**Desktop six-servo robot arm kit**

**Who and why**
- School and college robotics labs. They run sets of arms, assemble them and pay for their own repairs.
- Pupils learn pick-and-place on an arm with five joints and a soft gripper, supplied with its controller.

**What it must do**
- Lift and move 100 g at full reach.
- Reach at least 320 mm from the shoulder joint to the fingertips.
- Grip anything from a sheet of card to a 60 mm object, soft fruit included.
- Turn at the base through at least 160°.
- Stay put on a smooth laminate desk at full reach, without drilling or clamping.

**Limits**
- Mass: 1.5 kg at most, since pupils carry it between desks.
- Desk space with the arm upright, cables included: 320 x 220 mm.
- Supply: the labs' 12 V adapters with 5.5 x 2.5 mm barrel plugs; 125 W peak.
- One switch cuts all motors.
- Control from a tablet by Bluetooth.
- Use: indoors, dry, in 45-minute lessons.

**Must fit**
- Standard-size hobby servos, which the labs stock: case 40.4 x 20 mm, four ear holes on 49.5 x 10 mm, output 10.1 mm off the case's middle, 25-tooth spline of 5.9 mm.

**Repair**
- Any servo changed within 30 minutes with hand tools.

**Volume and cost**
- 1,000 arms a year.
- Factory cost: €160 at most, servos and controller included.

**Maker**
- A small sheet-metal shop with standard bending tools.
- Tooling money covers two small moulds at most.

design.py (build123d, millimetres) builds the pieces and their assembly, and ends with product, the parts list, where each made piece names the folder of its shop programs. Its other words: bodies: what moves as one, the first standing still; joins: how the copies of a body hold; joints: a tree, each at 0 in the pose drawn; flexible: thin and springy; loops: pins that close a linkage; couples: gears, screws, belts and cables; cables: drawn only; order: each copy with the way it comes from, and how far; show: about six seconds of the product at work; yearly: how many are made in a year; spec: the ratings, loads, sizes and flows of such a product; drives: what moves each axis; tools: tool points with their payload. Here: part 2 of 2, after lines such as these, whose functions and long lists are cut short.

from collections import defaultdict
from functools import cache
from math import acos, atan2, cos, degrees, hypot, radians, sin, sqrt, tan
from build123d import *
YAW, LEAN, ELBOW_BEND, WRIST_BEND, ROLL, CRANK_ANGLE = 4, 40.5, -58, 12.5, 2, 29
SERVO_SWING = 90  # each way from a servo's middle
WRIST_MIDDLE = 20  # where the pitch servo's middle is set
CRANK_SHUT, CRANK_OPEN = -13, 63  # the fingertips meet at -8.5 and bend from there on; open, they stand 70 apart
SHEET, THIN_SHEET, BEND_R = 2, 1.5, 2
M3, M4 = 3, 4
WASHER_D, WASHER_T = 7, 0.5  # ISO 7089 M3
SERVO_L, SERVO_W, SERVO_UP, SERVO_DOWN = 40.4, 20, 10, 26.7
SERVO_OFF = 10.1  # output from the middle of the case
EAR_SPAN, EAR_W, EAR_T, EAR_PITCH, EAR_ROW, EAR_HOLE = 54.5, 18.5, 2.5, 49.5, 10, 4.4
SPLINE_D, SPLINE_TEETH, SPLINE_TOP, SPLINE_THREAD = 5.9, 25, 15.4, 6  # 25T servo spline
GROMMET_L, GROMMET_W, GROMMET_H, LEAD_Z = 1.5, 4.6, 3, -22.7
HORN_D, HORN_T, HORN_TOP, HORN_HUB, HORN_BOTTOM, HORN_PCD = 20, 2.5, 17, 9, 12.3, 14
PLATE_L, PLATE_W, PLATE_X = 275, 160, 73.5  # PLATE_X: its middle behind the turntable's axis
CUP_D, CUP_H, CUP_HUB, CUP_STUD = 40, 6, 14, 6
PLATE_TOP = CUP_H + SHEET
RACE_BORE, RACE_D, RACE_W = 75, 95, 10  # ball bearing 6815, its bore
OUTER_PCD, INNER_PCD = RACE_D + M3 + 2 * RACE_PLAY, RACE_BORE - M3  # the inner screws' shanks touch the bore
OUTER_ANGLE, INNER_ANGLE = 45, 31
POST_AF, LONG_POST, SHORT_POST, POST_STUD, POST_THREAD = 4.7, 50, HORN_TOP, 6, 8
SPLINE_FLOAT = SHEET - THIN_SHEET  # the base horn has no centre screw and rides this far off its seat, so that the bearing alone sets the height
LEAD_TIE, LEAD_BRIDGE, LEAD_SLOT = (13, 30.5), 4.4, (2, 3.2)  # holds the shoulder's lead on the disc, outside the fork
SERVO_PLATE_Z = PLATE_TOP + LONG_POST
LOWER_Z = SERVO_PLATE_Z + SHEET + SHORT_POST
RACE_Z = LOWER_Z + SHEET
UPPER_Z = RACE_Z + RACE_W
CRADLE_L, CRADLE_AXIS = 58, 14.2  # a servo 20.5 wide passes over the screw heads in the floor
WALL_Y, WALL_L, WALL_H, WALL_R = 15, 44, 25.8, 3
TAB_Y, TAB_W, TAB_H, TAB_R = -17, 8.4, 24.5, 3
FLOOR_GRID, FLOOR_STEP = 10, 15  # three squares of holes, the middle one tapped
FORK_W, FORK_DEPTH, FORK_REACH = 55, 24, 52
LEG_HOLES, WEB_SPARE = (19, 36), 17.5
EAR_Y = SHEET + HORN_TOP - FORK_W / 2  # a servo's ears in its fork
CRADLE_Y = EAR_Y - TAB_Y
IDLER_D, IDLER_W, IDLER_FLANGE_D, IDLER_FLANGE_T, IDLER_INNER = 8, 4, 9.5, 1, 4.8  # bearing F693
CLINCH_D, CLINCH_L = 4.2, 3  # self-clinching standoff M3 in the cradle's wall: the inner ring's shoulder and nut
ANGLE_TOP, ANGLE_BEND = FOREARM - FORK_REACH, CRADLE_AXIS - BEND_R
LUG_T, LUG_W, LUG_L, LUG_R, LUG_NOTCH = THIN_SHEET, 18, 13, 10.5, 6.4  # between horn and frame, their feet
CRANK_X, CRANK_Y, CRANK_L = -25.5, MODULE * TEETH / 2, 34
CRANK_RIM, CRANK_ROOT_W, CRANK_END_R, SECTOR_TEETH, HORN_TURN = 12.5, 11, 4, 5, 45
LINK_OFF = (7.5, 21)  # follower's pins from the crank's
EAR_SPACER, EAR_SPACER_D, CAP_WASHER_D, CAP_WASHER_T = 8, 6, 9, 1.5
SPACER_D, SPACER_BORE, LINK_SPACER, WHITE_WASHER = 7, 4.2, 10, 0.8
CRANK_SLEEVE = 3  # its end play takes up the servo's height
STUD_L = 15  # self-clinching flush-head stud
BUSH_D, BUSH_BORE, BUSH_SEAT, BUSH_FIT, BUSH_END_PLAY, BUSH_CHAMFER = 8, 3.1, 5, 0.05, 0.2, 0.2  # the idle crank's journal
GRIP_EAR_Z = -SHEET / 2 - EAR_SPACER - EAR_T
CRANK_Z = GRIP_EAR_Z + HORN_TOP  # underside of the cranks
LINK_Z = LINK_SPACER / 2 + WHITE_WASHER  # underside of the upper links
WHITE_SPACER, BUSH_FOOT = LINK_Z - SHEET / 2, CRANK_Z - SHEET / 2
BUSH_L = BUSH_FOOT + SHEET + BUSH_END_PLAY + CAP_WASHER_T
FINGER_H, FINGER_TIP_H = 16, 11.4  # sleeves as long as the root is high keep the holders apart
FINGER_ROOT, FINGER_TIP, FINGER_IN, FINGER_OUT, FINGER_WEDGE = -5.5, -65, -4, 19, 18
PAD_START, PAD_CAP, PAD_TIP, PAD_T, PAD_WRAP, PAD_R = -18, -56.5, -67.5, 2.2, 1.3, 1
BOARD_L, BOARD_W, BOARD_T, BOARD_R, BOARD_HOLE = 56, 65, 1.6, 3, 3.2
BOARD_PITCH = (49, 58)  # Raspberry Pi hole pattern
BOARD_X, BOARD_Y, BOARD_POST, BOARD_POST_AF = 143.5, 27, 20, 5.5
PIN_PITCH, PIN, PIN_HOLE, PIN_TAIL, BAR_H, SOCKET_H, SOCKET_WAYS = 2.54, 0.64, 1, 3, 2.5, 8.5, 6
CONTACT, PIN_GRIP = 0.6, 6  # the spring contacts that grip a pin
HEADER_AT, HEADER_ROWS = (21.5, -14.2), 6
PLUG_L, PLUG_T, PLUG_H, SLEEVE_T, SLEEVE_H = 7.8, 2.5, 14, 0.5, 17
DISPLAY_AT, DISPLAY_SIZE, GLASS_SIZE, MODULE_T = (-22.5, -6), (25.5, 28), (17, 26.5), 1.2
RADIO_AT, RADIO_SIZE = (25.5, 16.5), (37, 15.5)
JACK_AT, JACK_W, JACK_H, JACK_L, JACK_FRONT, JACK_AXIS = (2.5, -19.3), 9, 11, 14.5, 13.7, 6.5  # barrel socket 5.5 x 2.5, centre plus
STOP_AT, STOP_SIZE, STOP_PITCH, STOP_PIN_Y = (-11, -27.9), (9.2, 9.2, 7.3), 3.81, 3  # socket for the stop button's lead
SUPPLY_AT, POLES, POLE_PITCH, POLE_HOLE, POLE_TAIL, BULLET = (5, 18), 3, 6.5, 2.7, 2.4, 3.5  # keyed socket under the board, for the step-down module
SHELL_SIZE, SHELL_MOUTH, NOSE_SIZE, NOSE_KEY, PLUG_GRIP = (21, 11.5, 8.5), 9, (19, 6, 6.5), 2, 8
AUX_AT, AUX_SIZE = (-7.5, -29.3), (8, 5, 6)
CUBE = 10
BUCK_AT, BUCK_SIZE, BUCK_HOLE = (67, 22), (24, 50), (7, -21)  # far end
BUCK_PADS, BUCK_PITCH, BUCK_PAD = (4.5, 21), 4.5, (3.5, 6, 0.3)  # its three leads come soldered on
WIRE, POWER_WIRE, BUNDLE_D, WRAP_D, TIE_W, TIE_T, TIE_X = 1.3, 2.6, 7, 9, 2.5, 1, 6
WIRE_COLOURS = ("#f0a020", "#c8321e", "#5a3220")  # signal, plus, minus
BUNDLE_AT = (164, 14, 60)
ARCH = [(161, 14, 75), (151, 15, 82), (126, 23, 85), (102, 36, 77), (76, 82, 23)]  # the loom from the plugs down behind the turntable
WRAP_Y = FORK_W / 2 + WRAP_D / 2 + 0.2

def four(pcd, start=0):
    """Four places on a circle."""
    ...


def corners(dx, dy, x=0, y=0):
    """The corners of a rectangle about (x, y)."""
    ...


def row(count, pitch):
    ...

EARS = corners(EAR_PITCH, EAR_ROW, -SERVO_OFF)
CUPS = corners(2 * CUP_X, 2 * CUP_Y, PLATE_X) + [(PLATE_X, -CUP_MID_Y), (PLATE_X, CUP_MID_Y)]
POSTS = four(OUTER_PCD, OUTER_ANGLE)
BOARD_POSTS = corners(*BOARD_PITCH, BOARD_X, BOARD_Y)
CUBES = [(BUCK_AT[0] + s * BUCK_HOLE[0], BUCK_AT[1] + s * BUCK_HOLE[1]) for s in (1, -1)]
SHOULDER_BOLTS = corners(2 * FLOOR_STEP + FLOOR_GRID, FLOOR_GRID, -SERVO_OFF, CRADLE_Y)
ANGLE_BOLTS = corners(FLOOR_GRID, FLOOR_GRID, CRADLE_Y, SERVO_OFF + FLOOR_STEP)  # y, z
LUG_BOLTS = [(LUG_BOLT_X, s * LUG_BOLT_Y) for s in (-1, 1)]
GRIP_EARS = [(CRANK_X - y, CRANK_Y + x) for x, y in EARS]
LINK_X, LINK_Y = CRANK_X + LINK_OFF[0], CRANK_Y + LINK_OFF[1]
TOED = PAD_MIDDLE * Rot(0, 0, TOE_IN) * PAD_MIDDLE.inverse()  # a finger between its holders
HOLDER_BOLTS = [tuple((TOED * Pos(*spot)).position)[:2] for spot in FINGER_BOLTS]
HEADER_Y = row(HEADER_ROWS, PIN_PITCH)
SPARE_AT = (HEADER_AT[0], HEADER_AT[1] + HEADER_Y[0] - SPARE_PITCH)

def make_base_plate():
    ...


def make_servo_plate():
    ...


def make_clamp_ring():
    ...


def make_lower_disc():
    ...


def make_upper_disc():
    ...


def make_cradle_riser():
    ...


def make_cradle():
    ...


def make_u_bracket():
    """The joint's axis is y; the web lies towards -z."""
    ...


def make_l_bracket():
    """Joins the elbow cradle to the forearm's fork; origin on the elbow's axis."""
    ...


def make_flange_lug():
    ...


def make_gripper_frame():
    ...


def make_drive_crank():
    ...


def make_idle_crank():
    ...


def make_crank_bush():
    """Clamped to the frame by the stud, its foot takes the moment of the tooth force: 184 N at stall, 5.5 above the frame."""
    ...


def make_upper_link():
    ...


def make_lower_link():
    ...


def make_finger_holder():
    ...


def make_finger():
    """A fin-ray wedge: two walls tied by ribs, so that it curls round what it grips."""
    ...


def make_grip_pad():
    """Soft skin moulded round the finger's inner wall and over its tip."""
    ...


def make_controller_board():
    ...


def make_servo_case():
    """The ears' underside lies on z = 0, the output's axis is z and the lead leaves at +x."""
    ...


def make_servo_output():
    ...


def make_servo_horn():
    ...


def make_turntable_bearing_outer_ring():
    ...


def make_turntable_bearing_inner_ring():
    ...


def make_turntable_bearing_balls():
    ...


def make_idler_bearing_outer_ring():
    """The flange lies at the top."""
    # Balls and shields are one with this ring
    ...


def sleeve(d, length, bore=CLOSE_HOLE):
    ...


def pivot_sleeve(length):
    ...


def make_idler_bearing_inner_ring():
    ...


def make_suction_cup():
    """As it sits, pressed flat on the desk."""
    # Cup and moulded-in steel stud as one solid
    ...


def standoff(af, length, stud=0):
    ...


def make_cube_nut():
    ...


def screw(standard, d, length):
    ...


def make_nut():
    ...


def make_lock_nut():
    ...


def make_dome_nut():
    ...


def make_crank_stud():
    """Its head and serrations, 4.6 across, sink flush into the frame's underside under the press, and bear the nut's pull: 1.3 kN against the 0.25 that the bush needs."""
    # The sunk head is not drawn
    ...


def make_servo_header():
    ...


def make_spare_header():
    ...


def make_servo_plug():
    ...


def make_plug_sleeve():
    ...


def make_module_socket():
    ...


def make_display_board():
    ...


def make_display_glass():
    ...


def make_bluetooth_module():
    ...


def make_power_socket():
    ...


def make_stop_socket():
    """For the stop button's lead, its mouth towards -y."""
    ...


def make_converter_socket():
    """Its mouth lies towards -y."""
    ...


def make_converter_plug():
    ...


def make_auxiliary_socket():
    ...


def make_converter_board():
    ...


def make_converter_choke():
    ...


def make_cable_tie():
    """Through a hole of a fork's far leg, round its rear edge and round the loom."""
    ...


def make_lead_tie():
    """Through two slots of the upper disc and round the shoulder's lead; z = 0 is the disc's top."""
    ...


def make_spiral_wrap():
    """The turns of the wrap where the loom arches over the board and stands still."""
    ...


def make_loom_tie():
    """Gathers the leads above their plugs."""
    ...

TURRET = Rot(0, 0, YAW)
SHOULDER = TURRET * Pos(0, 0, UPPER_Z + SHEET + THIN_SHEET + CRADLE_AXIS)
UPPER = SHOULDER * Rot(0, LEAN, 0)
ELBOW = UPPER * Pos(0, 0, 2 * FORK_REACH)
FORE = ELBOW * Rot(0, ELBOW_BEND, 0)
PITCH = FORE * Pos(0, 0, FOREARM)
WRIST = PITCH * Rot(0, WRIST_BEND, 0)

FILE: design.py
ROLL_CRADLE = WRIST * Pos(-SERVO_OFF, CRADLE_Y - FLOOR_STEP, CRADLE_AXIS) * Rot(0, 0, -90)
ROLL_SERVO = ROLL_CRADLE * Pos(-SERVO_OFF, TAB_Y, CRADLE_AXIS) * Rot(90, 0, 180)
HAND = WRIST * Pos(TAB_Y - SERVO_OFF - HORN_TOP, CRADLE_Y - FLOOR_STEP + SERVO_OFF, 2 * CRADLE_AXIS) * Rot(ROLL, 0, 0)
BOARD = Pos(BOARD_X, BOARD_Y, PLATE_TOP + BOARD_POST)
BUCK = Pos(*BUCK_AT, PLATE_TOP + CUBE)
IN_FORK = Pos(0, EAR_Y, 0) * Rot(90, 0, 0)  # a servo on a joint's axis
FLOOR_BELOW = Pos(-SERVO_OFF, CRADLE_Y, -CRADLE_AXIS)  # its cradle, either way up
FLOOR_ABOVE = Pos(-SERVO_OFF, CRADLE_Y, CRADLE_AXIS) * Rot(0, 180, 0)
ALONG_FOREARM = FORE * Rot(0, 90, 0)
BASE_SERVO = Pos(0, 0, SERVO_PLATE_Z + SHEET) * Rot(0, 0, OUTER_ANGLE)
GRIP_SERVO = HAND * Pos(CRANK_X, CRANK_Y, GRIP_EAR_Z) * Rot(0, 0, 90)
PIN_X, PIN_Y = CRANK_X - CRANK_L * cos(radians(CRANK_ANGLE)), CRANK_Y + CRANK_L * sin(radians(CRANK_ANGLE))
FLIP = Rot(180, 0, 0)


def point(place, x=0, y=0, z=0):
    return [round(v, 4) for v in (place * Pos(x, y, z)).position]


def heading(place, x=0, y=0, z=1):
    return [round(v, 6) for v in ((place * Pos(x, y, z)).position - place.position).normalized()]


def on(place, spots, z=0, down=False):
    """Places at the spots of a plane; down: turned over."""
    return [place * Pos(x, y, z) * (FLIP if down else Location()) for x, y in spots]


def flat(side, x, y, z, turn=0):
    """A sheet piece of the gripper with its underside at z; those of the near side lie turned over."""
    return HAND * Pos(x, side * y, z) * (Location() if side > 0 else Pos(0, 0, SHEET) * FLIP) * Rot(0, 0, -turn)


# ================================================================ copies, in the order of assembly
PLACES, BODIES, JOINS, ORDER, SERVOS = defaultdict(list), defaultdict(list), [], [], []
HOME = Location()


def copies(piece, body, *places):
    names = [f"{piece}-{len(PLACES[piece]) + k + 1}" for k in range(len(places))]
    PLACES[piece] += places
    BODIES[body] += names
    return names


def step(steps, names, way, travel=30, **words):
    steps.append({"put": names, "from": way, "travel": travel, **words})
    return names


def put(steps, piece, body, *places, way=None, travel=30):
    """Copies that come down their own z axis, unless another way is named."""
    return step(steps, copies(piece, body, *places), way or heading(places[0]), travel)


def put_group(steps, name, inside, way, travel):
    steps.append({"group": name, "steps": inside})
    step(steps, ["@" + name], way, travel)


def put_servo(steps, fixed, moving, case, horn, way, unit="Servo", hanging=False):
    """Four screws through the plate, and washers and nuts on the ears. A hanging servo lies under its plate, on spacers."""
    ears, bolt, nut, grip = (case * Pos(0, 0, EAR_T) * FLIP, "Grip servo screw", "Lock nut", SHEET + EAR_SPACER) if hanging else (case, "Bracket screw", "Nut", SHEET)
    SERVOS.append(step(steps, copies(f"{unit} case", fixed, case) + copies(f"{unit} output", moving, horn), way, 45))
    put(steps, f"{bolt}, thread lock", fixed, *on(ears, EARS, -grip, down=True), travel=grip + 10)
    put(steps, "Ear washer", fixed, *on(ears, EARS, EAR_T), travel=12)
    put(steps, nut, fixed, *on(ears, EARS, EAR_T + WASHER_T), travel=12)


def put_horn(steps, moving, horn, screwed=True):
    put(steps, "Servo horn", moving, horn, travel=6)
    if screwed:
        put(steps, "Centre screw, thread lock", moving, horn * Pos(0, 0, HORN_TOP), travel=10)


def on_wall(cradle_at, z=0):
    """On a joint's axis, that far outside its cradle's wall."""
    return cradle_at * Pos(0, CRADLE_Y + WALL_Y + z, 0) * Rot(-90, 0, 0)


def put_cradle(steps, body, cradle_at, floor, way=None):
    """A cradle that carries a joint's idler, and the standoff clinched into its wall from inside."""
    cradle, seat = put(steps, "Cradle", body, cradle_at * floor, way=way), on_wall(cradle_at, -SHEET)
    JOINS.append([*put(steps, "Idler standoff", body, seat, way=heading(seat, 0, 0, -1), travel=6), *cradle, "press"])


def put_fork(steps, body, fork_at, cradle_body, cradle_at):
    """A U bracket, and the bearing pressed into its far leg."""
    fork, seat = put(steps, "U bracket", body, fork_at), on_wall(cradle_at, CLINCH_L - SHEET)
    outer = copies("Idler bearing outer ring", body, seat)
    step(steps, outer + copies("Idler bearing inner ring", cradle_body, seat), heading(seat), 10)
    JOINS.append([*outer, *fork, "press"])


def put_pivots(steps, cradle_body, fork_body, cradle_at, fork_at):
    """Five screws at the horn on the near leg, and one through the idler on the far one."""
    put(steps, "Centre screw, thread lock", fork_body, fork_at * IN_FORK * Pos(0, 0, HORN_TOP), travel=10)
    put(steps, "Horn screw, thread lock", fork_body, *on(fork_at * IN_FORK, four(HORN_PCD), HORN_TOP + SHEET), travel=10)
    put(steps, "Idler screw, thread lock", cradle_body, on_wall(cradle_at, CLINCH_L - SHEET + IDLER_W), travel=15)


def put_bolts(steps, body, place, spots, top, grip, piece="Bracket screw, thread lock", nut="Nut", travel=12):
    put(steps, piece, body, *on(place, spots, top), travel=travel)
    put(steps, nut, body, *on(place, spots, top - grip, down=True), travel=6)


# base plate and what stands on it
put(ORDER, "Base plate", "base", Pos(0, 0, CUP_H))
put(ORDER, "Long standoff", "base", *on(HOME, POSTS, PLATE_TOP))
put(ORDER, "Board standoff", "base", *on(HOME, BOARD_POSTS, PLATE_TOP))
put(ORDER, "Cube nut", "base", *on(HOME, CUBES, PLATE_TOP))
put(ORDER, "Bracket screw, thread lock", "base", *on(HOME, POSTS, CUP_H, down=True))
put(ORDER, "Board screw", "base", *on(HOME, BOARD_POSTS, CUP_H, down=True))
put(ORDER, "Cube screw", "base", *on(HOME, CUBES, CUP_H, down=True))
put(ORDER, "Suction cup", "base", *on(HOME, CUPS), way=[0, 0, -1])
put(ORDER, "Dome nut", "base", *on(HOME, CUPS, PLATE_TOP))
step(ORDER, copies("Converter board", "base", BUCK) + copies("Converter choke", "base", BUCK), [0, 0, 1])
put(ORDER, "Cube screw", "base", *on(HOME, CUBES, PLATE_TOP + CUBE + BOARD_T))

# base servo and lower ring
drive = []
put(drive, "Servo plate", "base", BASE_SERVO * Pos(0, 0, -SHEET))
base_horn = TURRET * Pos(0, 0, SERVO_PLATE_Z + SHEET) * Rot(0, 0, INNER_ANGLE)
put_servo(drive, "base", "turntable", BASE_SERVO, base_horn, [0, 0, 1])
put_group(ORDER, "base drive", drive, [0, 0, 1], 60)
put(ORDER, "Short standoff", "base", *on(HOME, POSTS, SERVO_PLATE_Z + SHEET))
put(ORDER, "Clamp ring", "base", Pos(0, 0, LOWER_Z) * Rot(0, 0, OUTER_ANGLE))

# the turntable is built aside and set on the spline, which centres it; only then do the rings clamp its outer race
table, mount, floating = [], [], base_horn * Pos(0, 0, SPLINE_FLOAT)
put_horn(table, "turntable", floating, screwed=False)
put(table, "Lower disc", "turntable", floating * Pos(0, 0, HORN_TOP))
put(table, "Horn screw, thread lock", "turntable", *on(floating, four(HORN_PCD), HORN_TOP + THIN_SHEET))
step(table, copies("Turntable bearing outer ring", "base", Pos(0, 0, RACE_Z)) + copies("Turntable bearing balls", "base", Pos(0, 0, RACE_Z))
     + copies("Turntable bearing inner ring", "turntable", Pos(0, 0, RACE_Z)), [0, 0, 1])
put(mount, "Upper disc", "turntable", TURRET * Pos(0, 0, UPPER_Z))
put(mount, "Cradle riser", "turntable", TURRET * Pos(0, 0, UPPER_Z + SHEET))
put_cradle(mount, "turntable", SHOULDER, FLOOR_BELOW)
put_bolts(mount, "turntable", TURRET, SHOULDER_BOLTS, UPPER_Z + 2 * SHEET + THIN_SHEET, 2 * SHEET + THIN_SHEET, "Short bolt", "Lock nut")
mount.append({"put": copies("Lead tie", "turntable", TURRET * Pos(*LEAD_TIE, UPPER_Z + SHEET)), "in_place": "tied"})  # threaded now, drawn tight once the lead is in
JOINS.append(["Lead tie-1", "Upper disc-1", "tie"])
put_group(table, "shoulder mount", mount, [0, 0, 1], 30)
put_bolts(table, "turntable", TURRET, four(INNER_PCD, INNER_ANGLE), UPPER_Z + SHEET, SHEET + RACE_W + THIN_SHEET, "Race screw, thread lock", "Lock nut", 25)
put_group(ORDER, "turntable", table, [0, 0, 1], 30)
put(ORDER, "Clamp ring", "base", Pos(0, 0, UPPER_Z) * Rot(0, 0, OUTER_ANGLE), travel=35)
put(ORDER, "Race screw, thread lock", "base", *on(HOME, POSTS, UPPER_Z + SHEET))

# shoulder and upper arm
put_servo(ORDER, "turntable", "upper arm", SHOULDER * IN_FORK, UPPER * IN_FORK, [0, 0, 1], "Shoulder servo")
put_horn(ORDER, "upper arm", UPPER * IN_FORK, screwed=False)
upper = []
put_fork(upper, "upper arm", UPPER * Rot(0, 180, 0), "turntable", SHOULDER)
put_fork(upper, "upper arm", ELBOW, "forearm", FORE)
put_bolts(upper, "upper arm", UPPER * FLIP, four(HORN_PCD), SHEET - FORK_REACH, 2 * SHEET)
put_group(ORDER, "upper arm", upper, heading(UPPER), 40)
put_pivots(ORDER, "turntable", "upper arm", SHOULDER, UPPER)

# elbow and forearm
fore = []
put(fore, "L bracket", "forearm", FORE)
put_fork(fore, "forearm", PITCH, "wrist", WRIST)
put_bolts(fore, "forearm", FORE, four(HORN_PCD), ANGLE_TOP + SHEET, 2 * SHEET)
put_cradle(fore, "forearm", ALONG_FOREARM, FLOOR_ABOVE, heading(FORE, 0, 0, -1))
put_bolts(fore, "forearm", FORE * Rot(0, -90, 0), [(z, y) for y, z in ANGLE_BOLTS], SHEET - CRADLE_AXIS, 2 * SHEET)
put_servo(fore, "forearm", "upper arm", ALONG_FOREARM * IN_FORK, ELBOW * IN_FORK, heading(FORE, -1, 0, 0))
put_horn(fore, "upper arm", ELBOW * IN_FORK, screwed=False)
put_group(ORDER, "forearm", fore, heading(ELBOW), 45)
put_pivots(ORDER, "forearm", "upper arm", FORE, ELBOW)

# wrist
wrist = []
put_cradle(wrist, "wrist", WRIST, FLOOR_ABOVE)
put(wrist, "Cradle", "wrist", ROLL_CRADLE)
put(wrist, "Cradle screw, thread lock", "wrist", *on(ROLL_CRADLE, corners(FLOOR_GRID, FLOOR_GRID, -FLOOR_STEP), SHEET))
put_servo(wrist, "wrist", "forearm", WRIST * IN_FORK, PITCH * IN_FORK, heading(WRIST, 0, 0, -1))
put_horn(wrist, "forearm", PITCH * IN_FORK, screwed=False)
roll_horn = ROLL_SERVO * Rot(0, 0, -ROLL)
put_servo(wrist, "wrist", "hand", ROLL_SERVO, roll_horn, heading(WRIST))
put_horn(wrist, "hand", roll_horn)
put_group(ORDER, "wrist", wrist, heading(PITCH), 45)
put_pivots(ORDER, "wrist", "forearm", WRIST, PITCH)
put(ORDER, "Flange lug", "hand", HAND, HAND * FLIP, way=heading(roll_horn))
put(ORDER, "Horn screw, thread lock", "hand", *on(roll_horn, four(HORN_PCD)[1::2], HORN_TOP + LUG_T))

# gripper
grip, up, down = [], heading(HAND), heading(HAND, 0, 0, -1)
put(grip, "Gripper frame", "hand", HAND * Pos(0, 0, -SHEET / 2))
JOINS.append([*put(grip, "Crank stud", "hand", HAND * Pos(CRANK_X, -CRANK_Y, -SHEET / 2), way=down), "Gripper frame-1", "press"])  # clinched
SIDES = {"far": (1, "drive crank"), "near": (-1, "idle crank")}
for name, (side, _) in SIDES.items():
    pivot = [(LINK_X, side * LINK_Y)]
    put(grip, "Pivot sleeve", "hand", *on(HAND, pivot, -FINGER_H / 2))
    put(grip, "White spacer", "hand", *on(HAND, pivot, SHEET / 2))
    put(grip, "White spacer", "hand", *on(HAND, pivot, -SHEET / 2, down=True))
    put(grip, "Upper link", f"{name} upper link", flat(side, LINK_X, LINK_Y, LINK_Z, CRANK_ANGLE), way=up)
    put(grip, "Lower link", f"{name} lower link", flat(side, LINK_X, LINK_Y, -LINK_Z - SHEET, CRANK_ANGLE), way=down)
    put_bolts(grip, "hand", HAND, pivot, FINGER_H / 2, FINGER_H, "Link pivot screw", "Lock nut", 25)
put(grip, "Black spacer", "hand", *on(HAND, GRIP_EARS, -SHEET / 2, down=True))
grip_horn = HAND * Pos(CRANK_X, CRANK_Y, GRIP_EAR_Z) * Rot(0, 0, HORN_TURN - CRANK_ANGLE)
put_servo(grip, "hand", "drive crank", GRIP_SERVO, grip_horn, down, hanging=True)
put_horn(grip, "drive crank", grip_horn)
put(grip, "Drive crank", "drive crank", flat(1, CRANK_X, CRANK_Y, CRANK_Z, CRANK_ANGLE))
put(grip, "Crank screw, thread lock", "drive crank", *on(grip_horn, four(HORN_PCD), HORN_TOP + SHEET))
bush = HAND * Pos(CRANK_X, -CRANK_Y, SHEET / 2)
put(grip, "Crank bush", "hand", bush)
put(grip, "Idle crank", "idle crank", flat(-1, CRANK_X, CRANK_Y, CRANK_Z, CRANK_ANGLE), way=up)
for piece, z in (("Crank washer", BUSH_L - CAP_WASHER_T), ("Bush washer", BUSH_L), ("Lock nut", BUSH_L + WASHER_T)):
    put(grip, piece, "hand", bush * Pos(0, 0, z))
for name, (side, _) in SIDES.items():  # the upper holder goes on its crank first, while a socket reaches that nut
    jaw, holder_top = f"{name} jaw", FINGER_H / 2 + SHEET
    crank_pin, link_pin, *bolts = [(PIN_X + x, side * (PIN_Y + y)) for x, y in [(0, 0), LINK_OFF, *HOLDER_BOLTS]]
    put(grip, "White washer", jaw, *on(HAND, [link_pin], -LINK_Z), *on(HAND, [link_pin], LINK_SPACER / 2), way=heading(HAND, 0, side, 0), travel=15)
    put(grip, "Link spacer", jaw, *on(HAND, [link_pin], -LINK_SPACER / 2), way=heading(HAND, 0, side, 0), travel=15)
    put(grip, "Pivot sleeve", jaw, *on(HAND, [link_pin], -FINGER_H / 2))
    put(grip, "Crank sleeve", jaw, *on(HAND, [crank_pin], FINGER_H / 2 - CRANK_SLEEVE))
    put(grip, "Finger holder", jaw, flat(side, PIN_X, PIN_Y, FINGER_H / 2), way=up)
    put_bolts(grip, jaw, HAND, [crank_pin], holder_top, SHEET + CRANK_SLEEVE, "Short bolt", "Lock nut", 15)
    root, finger = HAND * Pos(PIN_X, side * PIN_Y, 0) * (HOME if side > 0 else FLIP) * TOED, []
    JOINS.append(put(finger, "Finger", jaw, root) + put(finger, "Grip pad", jaw, root, way=heading(root, -1, 0, 0), travel=60) + ["overmould"])
    put(finger, "Pivot sleeve", jaw, *on(HAND, bolts, -FINGER_H / 2))
    put_group(grip, jaw, finger, down, 30)
    put(grip, "Finger holder", jaw, flat(side, PIN_X, PIN_Y, -holder_top), way=down)
    put_bolts(grip, jaw, HAND, [link_pin, *bolts], holder_top, 2 * holder_top, "Finger screw", "Lock nut", 30)
put_group(ORDER, "gripper", grip, heading(HAND, -1, 0, 0), 20)
put(ORDER, "Short bolt", "hand", *on(HAND, LUG_BOLTS, -SHEET / 2 - LUG_T, down=True), travel=12)
put(ORDER, "Lock nut", "hand", *on(HAND, LUG_BOLTS, SHEET / 2 + LUG_T), travel=8)

# controller
TOP, control = BOARD * Pos(0, 0, BOARD_T), []
put(control, "Controller board", "base", BOARD)
SUPPLY = BOARD * Pos(*SUPPLY_AT) * FLIP
for piece, places in {"Servo header": [TOP * Pos(*HEADER_AT)], "Spare header": [TOP * Pos(*SPARE_AT)], "Module socket": [TOP * Pos(*DISPLAY_AT), TOP * Pos(*RADIO_AT)],
                      "Power socket": [TOP * Pos(*JACK_AT)], "Stop socket": [TOP * Pos(*STOP_AT)], "Converter socket": [SUPPLY], "Auxiliary socket": [BOARD * Pos(*AUX_AT) * FLIP]}.items():
    JOINS += [[name, "Controller board-1", "solder"] for name in put(control, piece, "base", *places)]
put_group(ORDER, "controller", control, [0, 0, 1], 30)
put(ORDER, "Board screw", "base", *on(TOP, corners(*BOARD_PITCH)))
display = TOP * Pos(*DISPLAY_AT, SOCKET_H)
step(ORDER, copies("Display board", "base", display) + copies("Display glass", "base", display), [0, 0, 1])
put(ORDER, "Bluetooth module", "base", TOP * Pos(*RADIO_AT, SOCKET_H) * Rot(0, 0, 180))
JOINS += [["Display board-1", "Module socket-1", "press"], ["Bluetooth module-1", "Module socket-2", "press"]]
JOINS.append([*put(ORDER, "Converter plug", "base", SUPPLY, way=[0, 1, 0], travel=15), "Converter socket-1", "press"])
PLUGS = on(TOP * Pos(*HEADER_AT), [(0, y) for y in HEADER_Y], BAR_H)
for place in PLUGS:
    JOINS.append([*put(ORDER, "Servo plug", "base", place), "Servo header-1", "press"])
JOINS.append([*put(ORDER, "Plug sleeve", "base", TOP * Pos(*HEADER_AT, BAR_H + 0.5)), "Servo plug-1", "glue"])  # it sticks to all six plugs
TIES = [("upper arm", ELBOW * Pos(0, 0, -LEG_HOLES[1]), "U bracket-2"), ("forearm", PITCH * Pos(0, 0, -LEG_HOLES[1]), "U bracket-3")]
for body, place, fork in TIES:
    ORDER.append({"put": copies("Cable tie", body, place), "in_place": "tied"})
    JOINS.append([*ORDER[-1]["put"], fork, "tie"])
ORDER.append({"put": copies("Loom tie", "base", Pos(*BUNDLE_AT)), "in_place": "tied"})
ORDER.append({"put": copies("Spiral wrap", "base", HOME), "in_place": "wound"})

# On the arm, each screw has a lock nut or a patch of thread lock. Two kinds of tapped hole are shorter than a diameter: the horns' 2.5 mm, as sold, and the 2 mm of the wrist cradle's floor,
# where the servos leave no room for nuts. That one strips at 0.8 kN, is tightened to 0.25 N m (0.4 kN), and carries 50 N a screw when a servo stalls.
BLACK, BRIGHT = "blackened steel", "stainless steel"
SCREWS = {
    "Bracket screw, thread lock": ("ISO7380", 3, 8, BLACK), "Cradle screw, thread lock": ("ISO7380", 3, 5, BLACK), "Idler screw, thread lock": ("ISO7380", 3, 8, BLACK),
    "Race screw, thread lock": ("ISO4762", 3, 20, BRIGHT), "Horn screw, thread lock": ("ISO7045", 3, 5, BRIGHT), "Crank screw, thread lock": ("ISO7380", 3, 5, BRIGHT),
    "Centre screw, thread lock": ("ISO7045", 3, 6, BRIGHT), "Grip servo screw, thread lock": ("ISO7380", 3, 18, BRIGHT),
    "Cube screw": ("ISO7045", 3, 6, BRIGHT), "Board screw": ("ISO7045", 3, 8, BRIGHT),
    "Short bolt": ("ISO7380", 3, 10, BRIGHT), "Link pivot screw": ("ISO7380", 3, 22, BRIGHT), "Finger screw": ("ISO7380", 3, 25, BRIGHT)}


def placed(piece, shape=None):
    """All copies of a piece; a screw needs no shape."""
    shape = shape or screw(*SCREWS[piece][:3])
    return [place * shape for place in PLACES[piece]]


if __name__ == "__main__":
    assembly = Compound(children=[
        *placed("Base plate", make_base_plate()),  # Base plate
        *placed("Servo plate", make_servo_plate()),  # Servo plate
        *placed("Clamp ring", make_clamp_ring()),  # Clamp ring
        *placed("Lower disc", make_lower_disc()),  # Lower disc
        *placed("Upper disc", make_upper_disc()),  # Upper disc
        *placed("Cradle riser", make_cradle_riser()),  # Cradle riser
        *placed("Cradle", make_cradle()),  # Cradle
        *placed("U bracket", make_u_bracket()),  # U bracket
        *placed("L bracket", make_l_bracket()),  # L bracket
        *placed("Flange lug", make_flange_lug()),  # Flange lug
        *placed("Gripper frame", make_gripper_frame()),  # Gripper frame
        *placed("Drive crank", make_drive_crank()),  # Drive crank
        *placed("Idle crank", make_idle_crank()),  # Idle crank
        *placed("Crank bush", make_crank_bush()),  # Crank bush
        *placed("Upper link", make_upper_link()),  # Upper link
        *placed("Lower link", make_lower_link()),  # Lower link
        *placed("Finger holder", make_finger_holder()),  # Finger holder
        *placed("Finger", make_finger()),  # Finger
        *placed("Grip pad", make_grip_pad()),  # Grip pad
        *placed("Controller board", make_controller_board()),  # Controller board
        *placed("Servo case", make_servo_case()),  # Servo case
        *placed("Servo output", make_servo_output()),  # Servo output
        *placed("Shoulder servo case", make_servo_case()),  # Shoulder servo case
        *placed("Shoulder servo output", make_servo_output()),  # Shoulder servo output
        *placed("Servo horn", make_servo_horn()),  # Servo horn
        *placed("Turntable bearing outer ring", make_turntable_bearing_outer_ring()),  # Turntable bearing outer ring
        *placed("Turntable bearing inner ring", make_turntable_bearing_inner_ring()),  # Turntable bearing inner ring
        *placed("Turntable bearing balls", make_turntable_bearing_balls()),  # Turntable bearing balls
        *placed("Idler bearing outer ring", make_idler_bearing_outer_ring()),  # Idler bearing outer ring
        *placed("Idler bearing inner ring", make_idler_bearing_inner_ring()),  # Idler bearing inner ring
        *placed("Idler standoff", sleeve(CLINCH_D, CLINCH_L, M3)),  # Idler standoff
        *placed("Suction cup", make_suction_cup()),  # Suction cup
        *placed("Long standoff", standoff(POST_AF, LONG_POST)),  # Long standoff
        *placed("Short standoff", standoff(POST_AF, SHORT_POST, POST_STUD)),  # Short standoff
        *placed("Board standoff", standoff(BOARD_POST_AF, BOARD_POST)),  # Board standoff
        *placed("Cube nut", make_cube_nut()),  # Cube nut
        *placed("Black spacer", sleeve(EAR_SPACER_D, EAR_SPACER)),  # Black spacer
        *placed("Pivot sleeve", pivot_sleeve(FINGER_H)),  # Pivot sleeve
        *placed("Crank sleeve", pivot_sleeve(CRANK_SLEEVE)),  # Crank sleeve
        *placed("Link spacer", sleeve(SPACER_D, LINK_SPACER, SPACER_BORE)),  # Link spacer
        *placed("White spacer", sleeve(SPACER_D, WHITE_SPACER, SPACER_BORE)),  # White spacer
        *placed("White washer", sleeve(SPACER_D, WHITE_WASHER, SPACER_BORE)),  # White washer
        *placed("Crank washer", sleeve(CAP_WASHER_D, CAP_WASHER_T, BUSH_SEAT + 0.2)),  # Crank washer
        *placed("Ear washer", sleeve(WASHER_D, WASHER_T)),  # Ear washer
        *placed("Bush washer", sleeve(WASHER_D, WASHER_T)),  # Bush washer
        *placed("Crank stud", make_crank_stud()),  # Crank stud
        *placed("Bracket screw, thread lock"),  # Bracket screw, thread lock
        *placed("Cradle screw, thread lock"),  # Cradle screw, thread lock
        *placed("Idler screw, thread lock"),  # Idler screw, thread lock
        *placed("Race screw, thread lock"),  # Race screw, thread lock
        *placed("Horn screw, thread lock"),  # Horn screw, thread lock
        *placed("Crank screw, thread lock"),  # Crank screw, thread lock
        *placed("Centre screw, thread lock"),  # Centre screw, thread lock
        *placed("Grip servo screw, thread lock"),  # Grip servo screw, thread lock
        *placed("Cube screw"),  # Cube screw
        *placed("Board screw"),  # Board screw
        *placed("Short bolt"),  # Short bolt
        *placed("Link pivot screw"),  # Link pivot screw
        *placed("Finger screw"),  # Finger screw
        *placed("Nut", make_nut()),  # Nut
        *placed("Lock nut", make_lock_nut()),  # Lock nut
        *placed("Dome nut", make_dome_nut()),  # Dome nut
        *placed("Converter board", make_converter_board()),  # Converter board
        *placed("Converter choke", make_converter_choke()),  # Converter choke
        *placed("Servo header", make_servo_header()),  # Servo header
        *placed("Spare header", make_spare_header()),  # Spare header
        *placed("Servo plug", make_servo_plug()),  # Servo plug
        *placed("Plug sleeve", make_plug_sleeve()),  # Plug sleeve
        *placed("Module socket", make_module_socket()),  # Module socket
        *placed("Display board", make_display_board()),  # Display board
        *placed("Display glass", make_display_glass()),  # Display glass
        *placed("Bluetooth module", make_bluetooth_module()),  # Bluetooth module
        *placed("Power socket", make_power_socket()),  # Power socket
        *placed("Stop socket", make_stop_socket()),  # Stop socket
        *placed("Converter socket", make_converter_socket()),  # Converter socket
        *placed("Converter plug", make_converter_plug()),  # Converter plug
        *placed("Auxiliary socket", make_auxiliary_socket()),  # Auxiliary socket
        *placed("Cable tie", make_cable_tie()),  # Cable tie
        *placed("Loom tie", make_loom_tie()),  # Loom tie
        *placed("Lead tie", make_lead_tie()),  # Lead tie
        *placed("Spiral wrap", make_spiral_wrap()),  # Spiral wrap
    ])


# ================================================================ cables
def laid(route, across):
    """Body and cross-section at each point of a route. A point is (body, place, spot) and, where it is fixed, a heading."""
    spots, sections = [Vector(point(place, *spot)) for _, place, spot, *_ in route], []
    for k, (body, place, _, *way) in enumerate(route):
        before, after = spots[k] - spots[max(k - 1, 0)], spots[min(k + 1, len(spots) - 1)] - spots[k]
        along = Vector(heading(place, *way[0])) if way else sum((v.normalized() for v in (before, after) if v.length), Vector()).normalized()
        if sections:  # the section follows the bend without twisting
            halfway = (Plane(sections[-1][1]).z_dir + along).normalized()
            across -= halfway * 2 * across.dot(halfway)
        sections.append((body, Location(Plane(spots[k], across, along))))
    return sections


def strand(sections, x=0, y=0, sense=1):
    return [[body, point(place, x, y), heading(place, 0, 0, sense)] for body, place in sections[::sense]]

# The loom's middle line: over the plugs, in its wrap to a loop behind the turntable that pays out as base and shoulder turn, then up the far legs
LOOM = laid([
    ("base", HOME, BUNDLE_AT, (0, 0, 1)), *[("base", HOME, spot) for spot in ARCH],
    ("base", HOME, (56, 101, 18)), ("base", HOME, (32, 110, 30)), ("turntable", TURRET, (22, 102, 52)), ("turntable", TURRET, (21, 72, 84)),
    ("turntable", SHOULDER, (32, 49, 5)), ("upper arm", ELBOW, (TIE_X, WRAP_Y, -LEG_HOLES[1]), (0, 0, 1)), ("forearm", FORE, (8, 36, 6)),
    ("forearm", PITCH, (TIE_X, WRAP_Y, -LEG_HOLES[1]), (0, 0, 1)), ("forearm", PITCH, (8, 34, -18))], Vector(1, 0, 0))
WRAP_START, ON_DISC = 4, WIRE / 2 - THIN_SHEET - CRADLE_AXIS
# Each servo: its body, its place, the loom's last point that its lead follows, and the way there from the grommet, under or round the sweep of the fork's leg
# The shoulder's lead passes 2.4 under the leg, is tied down, and rises while still over the turning disc: it crosses the race screws' heads 20 above them.
LEADS = [
    ("base", BASE_SERVO, 4, [("base", HOME, (24, 20, 39)), ("base", HOME, (54, 36, 45)), ("base", HOME, (84, 48, 60))]),
    ("turntable", SHOULDER * IN_FORK, 10, [("turntable", SHOULDER, (20, 15, -8), (0, 0.1, -1)), ("turntable", SHOULDER, (16, 22.5, ON_DISC), (-0.1, 1, 0)),
                                           ("turntable", SHOULDER, (*LEAD_TIE, ON_DISC), (0, 1, 0)), ("turntable", SHOULDER, (16, 38, -4.5), (0.2, 0.1, 1)),
                                           ("turntable", SHOULDER, (24, 37, 12), (0.7, 0.4, 0.3))]),
    ("forearm", ALONG_FOREARM * IN_FORK, 12, [("forearm", FORE, (9, 14, -23), (1, 0, 0)), ("forearm", FORE, (18, 15, -12), (0, 0.1, 1)),
                                              ("forearm", FORE, (21, 20, 11), (0, 0.2, 1)), ("forearm", FORE, (17, 28, 21), (-0.5, 1, 0))]),
    ("wrist", WRIST * IN_FORK, 14, [("wrist", WRIST, (22, 15, 10), (0, 0.1, 1)), ("wrist", WRIST, (12, 28, 25), (-0.2, 1, 0)), ("wrist", WRIST, (12, 39, 10))]),
    ("wrist", ROLL_SERVO, 14, [("wrist", WRIST, (0, 29, 26)), ("wrist", WRIST, (6, 39, 10))]),
    ("hand", GRIP_SERVO, 14, [("hand", HAND, (-20, 38, -36)), ("hand", HAND, (2, 58, -36)), ("wrist", WRIST, (-18, 74, -4)), ("wrist", WRIST, (2, 62, 10)), ("wrist", WRIST, (7, 42, 2))]),
]
STRANDS = sorted([(x, y) for k, y in enumerate(row(5, 0.87 * WIRE)) for x in row(5 - abs(k - 2), WIRE) if (x, y) != (0, 0)], key=lambda p: p[::-1])
CABLES = [{"d": WRAP_D, "finish": "black plastic", "through": strand(LOOM[WRAP_START:])}]
for k, (body, servo, last, way) in enumerate(LEADS):  # a lead and its extension in one length
    grommet = (body, servo, (SERVO_L / 2 - SERVO_OFF + GROMMET_L, 0, LEAD_Z), (1, 0, 0))
    tail = laid([grommet, *way, (*LOOM[last], (0, 0, 0), (0, 0, -1))], Vector(heading(servo, 0, 1, 0)))[:-1]
    for j, (colour, pin, side) in enumerate(zip(WIRE_COLOURS, row(3, PIN_PITCH), row(3, WIRE))):
        CABLES.append({"d": WIRE, "finish": f"{colour} plastic", "through": [
            *[["base", point(PLUGS[k], pin, 0, z), [0, 0, 1]] for z in (PIN_GRIP, PLUG_H)], *strand(LOOM[:last + 1], *STRANDS[3 * k + j]), *strand(tail, side, sense=-1)]})
# 12 V out to the step-down module, their common ground, and 6.8 V back
AT_BOARD = laid([*[("base", SUPPLY, (0, -SHELL_MOUTH - y, SHELL_SIZE[2] / 2), (0, -1, 0)) for y in (0, PLUG_GRIP)],
                 ("base", HOME, (142, 76, 16), (-0.7, 0.5, -0.8)), ("base", HOME, (112, 73, 12), (-1, -0.1, 0))], Vector(1, 0, 0))
AT_BUCK = laid([*[("base", BUCK, (BUCK_PADS[0], y, BOARD_T + BUCK_PAD[2] + POWER_WIRE / 2), (0, 1, 0)) for y in (BUCK_PADS[1], BUCK_SIZE[1] / 2 + 3)],
                ("base", HOME, (89, 67, 16), (1, 0.1, -0.2))], Vector(-1, 0, 0))
for x, apart, close, far, colour in zip(*[row(POLES, pitch) for pitch in (POLE_PITCH, (POLE_PITCH + POWER_WIRE) / 2, POWER_WIRE, BUCK_PITCH)], ("yellow", "black", "red")):
    CABLES.append({"d": POWER_WIRE, "finish": f"{colour} plastic", "through": strand(AT_BOARD[:2], x) + strand(AT_BOARD[2:3], apart) + strand(AT_BOARD[3:], close)
                   + strand(AT_BUCK[2:], close, sense=-1) + strand(AT_BUCK[:2], far, sense=-1)})


# ================================================================ product
def sheet_piece(name, alloy):
    return {"folder": name.lower().replace(" ", "_"), "material": alloy, "finish": "black anodised"}


def bought(name, material, finish, grams, *threads):
    return {"bought": name, "material": material, "finish": finish, "grams": grams, **({"threads": list(threads)} if threads else {})}


def thread(start, end, x=0, y=0, d=M3, male=False):
    return {"male": male, "d": d, "pitch": {M3: 0.5, M4: 0.7}[d], "from": [x, y, start], "to": [x, y, end]}


def hinge(name, parent, child, place, axis, span=None, x=0, y=0, z=0):
    return {"name": name, "type": "hinge", "on": parent, "moves": child, "at": point(place, x, y, z), "axis": heading(place, *axis), **({"range": span} if span else {})}


def swing(from_middle):
    return [-SERVO_SWING - from_middle, SERVO_SWING - from_middle]


SERVO = "hobby servo standard 60 g, digital, metal gears 275:1, potentiometer feedback, 180 deg, 2 N m, 6.8 V 2.6 A"
SHOULDER_SERVO = "hobby servo standard 60 g, digital, metal gears 310:1, potentiometer feedback, 180 deg, 2.5 N m, 6.8 V 2.9 A"  # same case
STALL = {"shoulder": (2.5, 330), **dict.fromkeys(("base yaw", "elbow", "wrist pitch", "wrist roll", "grip"), (2, 375))}  # N m, and degrees a second without load
RACE, IDLER = "thin section ball bearing 6815, 75 x 95 x 10, 12.5 kN", "flanged ball bearing F693, 3 x 8 x 4"
CONVERTER, DISPLAY = "step-down converter module 12 V to 6.8 V 20 A, synchronous, with leads", "OLED display module 0.96 inch, 3.3 V"
AXES = ["base yaw", "shoulder", "elbow", "wrist pitch", "wrist roll", "grip"]
Y, Z = (0, 1, 0), (0, 0, 1)
GRIP_SPAN = [CRANK_SHUT - CRANK_ANGLE, CRANK_OPEN - CRANK_ANGLE]

product = {
    "name": "Desktop six-servo robot arm with soft gripper",
    "yearly": 1000,
    "pieces": {
        **{name: sheet_piece(name, "aluminium 5052-H32") for name in (
            "Base plate", "Servo plate", "Clamp ring", "Lower disc", "Upper disc", "Cradle riser", "Cradle", "U bracket", "L bracket", "Flange lug",
            "Gripper frame", "Upper link", "Lower link", "Finger holder")},
        **{name: sheet_piece(name, "aluminium 7075-T6") for name in ("Drive crank", "Idle crank")},  # their teeth take the servo's stall torque
        "Crank bush": {"folder": "crank_bush", "material": "brass C360", "finish": "brass"},
        "Finger": {"folder": "finger", "material": "TPU", "finish": "#7fd4dc plastic"},
        "Grip pad": {"folder": "grip_pad", "material": "TPE", "finish": "#c8202c plastic"},
        "Controller board": {"folder": "controller_board", "material": "FR4", "finish": "#1f7a48 plastic"},
        "Servo case": bought(SERVO, "pa6, glass-filled", "black plastic", 58.8),
        "Servo output": bought(SERVO, "brass", "brass", 1.2, thread(SPLINE_TOP, SPLINE_TOP - SPLINE_THREAD)),
        "Shoulder servo case": bought(SHOULDER_SERVO, "pa6, glass-filled", "black plastic", 58.8),
        "Shoulder servo output": bought(SHOULDER_SERVO, "brass", "brass", 1.2, thread(SPLINE_TOP, SPLINE_TOP - SPLINE_THREAD)),
        "Servo horn": bought("aluminium disc horn 20 mm, 25 teeth, 4 x M3 on 14", "aluminium", "aluminium", 2.1, *[thread(HORN_TOP, HORN_TOP - HORN_T, x, y) for x, y in four(HORN_PCD)]),
        "Turntable bearing outer ring": bought(RACE, "bearing steel", "ground steel", 68),
        "Turntable bearing inner ring": bought(RACE, "bearing steel", "ground steel", 58),
        "Turntable bearing balls": bought(RACE, "steel balls in a brass cage", "brass", 18),
        "Idler bearing outer ring": bought(IDLER, "bearing steel", "brass", 0.7),
        "Idler bearing inner ring": bought(IDLER, "bearing steel", "ground steel", 0.3),
        "Idler standoff": {"bought": f"STANDOFF M3x{CLINCH_L}", "finish": "zinc steel"},
        "Suction cup": bought("suction cup 40 mm, clear PVC, with M4 stud", "PVC", "clear", 4.5, thread(CUP_H, CUP_H + CUP_STUD, d=M4, male=True)),
        "Long standoff": bought("hexagon standoff M3 x 50, female-female, 4.7 across flats, brass", "brass", "brass", 7.2, thread(0, POST_THREAD), thread(LONG_POST, LONG_POST - POST_THREAD)),
        "Short standoff": bought("male-female hexagon standoff M3 x 17 + 6, 4.7 across flats, brass", "brass", "brass", 2.6,
                                 thread(0, -POST_STUD, male=True), thread(SHORT_POST, SHORT_POST - POST_THREAD)),
        "Board standoff": bought("hexagon standoff M3 x 20, female-female, nylon", "PA6", "black plastic", 0.5, thread(0, POST_THREAD), thread(BOARD_POST, BOARD_POST - POST_THREAD)),
        "Cube nut": bought("six-sided cube nut M3, 10 mm, aluminium", "aluminium", "aluminium", 2.2, thread(0, CUBE)),
        "Black spacer": bought("aluminium round spacer M3 x 8, plain, outside 6", "aluminium", "black anodised", 0.45),
        **{name: bought(f"spacer sleeve 3.1 x 4 f8 x {length}, brass", "brass", "brass", grams) for name, length, grams in (("Pivot sleeve", FINGER_H, 0.65), ("Crank sleeve", CRANK_SLEEVE, 0.12))},
        "Link spacer": bought("round spacer M4 x 10, bore 4.2, outside 7, nylon", "PA6", "black plastic", 0.3),
        "White spacer": bought("round spacer M4 x 4.8, bore 4.2, outside 7, nylon", "PA6", "white plastic", 0.13),
        "White washer": bought("plastic washer M4, 4.2 x 7 x 0.8, nylon", "PA6", "white plastic", 0.02),
        "Crank washer": bought("plastic washer M5, 5.2 x 9 x 1.5, nylon", "PA6", "white plastic", 0.07),
        "Crank stud": {"bought": f"STUD M3x{STUD_L}", "finish": BRIGHT},
        "Ear washer": {"bought": "ISO7089 M3", "finish": BLACK},
        "Bush washer": {"bought": "ISO7089 M3", "finish": BRIGHT},
        **{name: {"bought": f"{standard} M{d}x{length}", "finish": finish} for name, (standard, d, length, finish) in SCREWS.items()},
        "Nut": {"bought": "ISO4032 M3", "finish": BLACK},
        "Lock nut": {"bought": "ISO10511 M3", "finish": BRIGHT},
        "Dome nut": {"bought": "DIN1587 M4", "finish": BRIGHT},
        "Converter board": bought(CONVERTER, "FR4", "#1f7a48 plastic", 15),
        "Converter choke": bought(CONVERTER, "ferrite", "dark grey plastic", 5),
        "Servo header": bought("pin header connector 3x6, 2.54 mm pitch, straight, tinned brass contacts, 3 A", "PBT", "black plastic", 1.3),
        "Spare header": bought("pin header connector 1x3, 2.54 mm pitch, straight, tinned brass contacts, 3 A", "PBT", "black plastic", 0.2),
        "Servo plug": bought("cable connector, 3 poles, 2.54 mm pitch, crimped brass contacts, 3 A", "PBT", "black plastic", 0.4),
        "Plug sleeve": bought("adhesive-lined heat-shrink sleeve 18 mm", "polyolefin", "light grey plastic", 0.4),
        "Module socket": bought("socket connector 1x6, 2.54 mm pitch, 8.5 mm high, tinned brass contacts", "PBT", "black plastic", 0.5),
        "Display board": bought(DISPLAY, "FR4", "#5f7fa8 plastic", 2),
        "Display glass": bought(DISPLAY, "glass", "#23263a plastic", 1.5),
        "Bluetooth module": bought("Bluetooth serial module, 5 V, 6 pins", "FR4", "#a9c6de plastic", 3),
        "Power socket": bought("high-current DC barrel socket 5.5 x 2.5, for boards, 24 V 11 A", "PBT", "black plastic", 1.8),
        "Stop socket": bought("board socket, 2 poles, 3.81 mm pitch, side entry, 8 A", "PA6", "black plastic", 0.7),
        "Converter socket": bought("board socket connector, 3 poles, keyed, side entry, 3.5 mm brass bullet contacts, 30 A", "PA6", "black plastic", 4),
        "Converter plug": bought("cable connector, 3 poles, keyed, 3.5 mm brass bullet contacts, 30 A", "PA6", "black plastic", 3.5),
        "Auxiliary socket": bought("board socket, 2 poles, 2 mm pitch, side entry, 2 A", "PA6", "white plastic", 0.3),
        **{name: {**bought(f"cable tie 2.5 x {length}, nylon, 80 N", "PA6", "black plastic", 0.2), "flexible": True} for name, length in (("Cable tie", 100), ("Loom tie", 60), ("Lead tie", 60))},
        "Spiral wrap": {**bought("spiral cable wrap 9 mm, polyethylene", "HDPE", "black plastic", 0.8), "flexible": True},
    },
    "bodies": dict(BODIES),
    "joins": JOINS,
    # The arm's ranges are the servos' own. The controller keeps the links off each other.
    "joints": [
        hinge("base yaw", "base", "turntable", HOME, Z, swing(YAW), z=RACE_Z + RACE_W / 2),
        hinge("shoulder", "turntable", "upper arm", SHOULDER, Y, swing(LEAN)),
        hinge("elbow", "upper arm", "forearm", ELBOW, Y, swing(ELBOW_BEND)),
        hinge("wrist pitch", "forearm", "wrist", PITCH, Y, swing(WRIST_BEND - WRIST_MIDDLE)),
        hinge("wrist roll", "wrist", "hand", HAND, (1, 0, 0), swing(ROLL)),
        hinge("grip", "hand", "drive crank", HAND, (0, 0, -1), GRIP_SPAN, CRANK_X, CRANK_Y, CRANK_Z),
        hinge("idle crank", "hand", "idle crank", HAND, (0, 0, -1), None, CRANK_X, -CRANK_Y, CRANK_Z),
        *[hinge(f"{name} jaw", crank, f"{name} jaw", HAND, Z, None, PIN_X, side * PIN_Y, CRANK_Z) for name, (side, crank) in SIDES.items()],
        *[hinge(f"{name} {level} link", "hand", f"{name} {level} link", HAND, Z, None, LINK_X, side * LINK_Y, z)
          for name, (side, _) in SIDES.items() for level, z in (("upper", LINK_Z), ("lower", -LINK_Z))],
    ],
    "loops": [{"between": [f"{name} {level} link", f"{name} jaw"], "at": point(HAND, PIN_X + LINK_OFF[0], side * (PIN_Y + LINK_OFF[1]), z), "axis": heading(HAND)}
              for name, (side, _) in SIDES.items() for level, z in (("upper", LINK_Z), ("lower", -LINK_Z))],
    "couples": [{"follows": "idle crank", "drive": "grip", "ratio": -1, "between": ["Idle crank-1", "Drive crank-1"]}],
    # A servo is rated at a third of its stall torque. Level and with its payload, shoulder and elbow are over that: a pose to pass through, not to stay in.
    "drives": [{"joint": axis, "by": servo, "rated": round(STALL[axis][0] / 3, 2), "peak": STALL[axis][0], "speed": STALL[axis][1], "brake": False} for axis, servo in zip(AXES, SERVOS)],
    # At full reach the arm would tip its plate; the suction cups hold it down, with about 5 N in all.
    "tools": [{"on": "Grip pad-1", "at": point(HAND * Pos(PIN_X, PIN_Y) * TOED, PAD_CAP, FINGER_IN - PAD_T), "payload_kg": 0.1}],
    # Rails. 12 V 12.5 A from the mains adapter: 11 A barrel socket, 12 A fuse, and a MOSFET that the stop button, on its 1 m lead from the box, holds on (the only stop: it cuts all drives);
    # then the keyed 30 A plug and 1.5 mm2 wires to the step-down module. With all six servos stalled it carries 10.3 A: 108 W at 90 %, and the logic's 0.3 A.
    # 6.8 V 20 A from that module (all six servos take 5.3 A at their rated torque, 15.9 A stalled): 1.5 mm2 wire, the same plug, a resettable fuse for each servo, middle pins of the header.
    # 5 V 0.2 A (Bluetooth, auxiliary socket) and 3.3 V 0.1 A (processor, display) from regulators on the board.
    # Drives. Each servo holds its own driver and potentiometer, and draws 2.6 to 2.9 A at stall through a three-wire lead (0.34 mm2: pulse, 6.8 V, ground) from its row of the header:
    # rows 1 to 6 are base yaw, shoulder, elbow, wrist pitch, wrist roll and grip. Their fuses hold 1.5 A (the shoulder's 2 A) and a start, and open on a chafed lead or a long stall.
    # The header is open and has no key. The spare row on one side and a capacitor on the other keep the block of plugs from going on a row off;
    # turned round, it moves nothing, and 1 k in each pulse line holds the processor's pins to 3 mA each, 18 mA in all.
    # There is no brake, fan or other sensor: without power the arm sinks.
    "cables": CABLES,
    "order": ORDER,
    "show": [
        {"move": {"base yaw": 40, "shoulder": -65, "elbow": -12, "wrist pitch": -8, "grip": 20}, "seconds": 1.4},
        {"move": {"grip": -22}, "seconds": 0.5},
        {"move": {"base yaw": -5, "shoulder": -35, "elbow": 20, "wrist pitch": 25, "wrist roll": 70}, "seconds": 1.2},
        {"move": {"base yaw": -55, "shoulder": -65, "elbow": -12, "wrist pitch": -8, "wrist roll": -30}, "seconds": 1.3},
        {"move": {"grip": 20}, "seconds": 0.5},
        {"move": {"base yaw": 0, "shoulder": 0, "elbow": 0, "wrist pitch": 0, "wrist roll": 0, "grip": 0}, "seconds": 1.5},
    ],
    "spec": {"size": [None, PLATE_W, None], "grams": 1200, "volts": 12, "watts": 125},
}
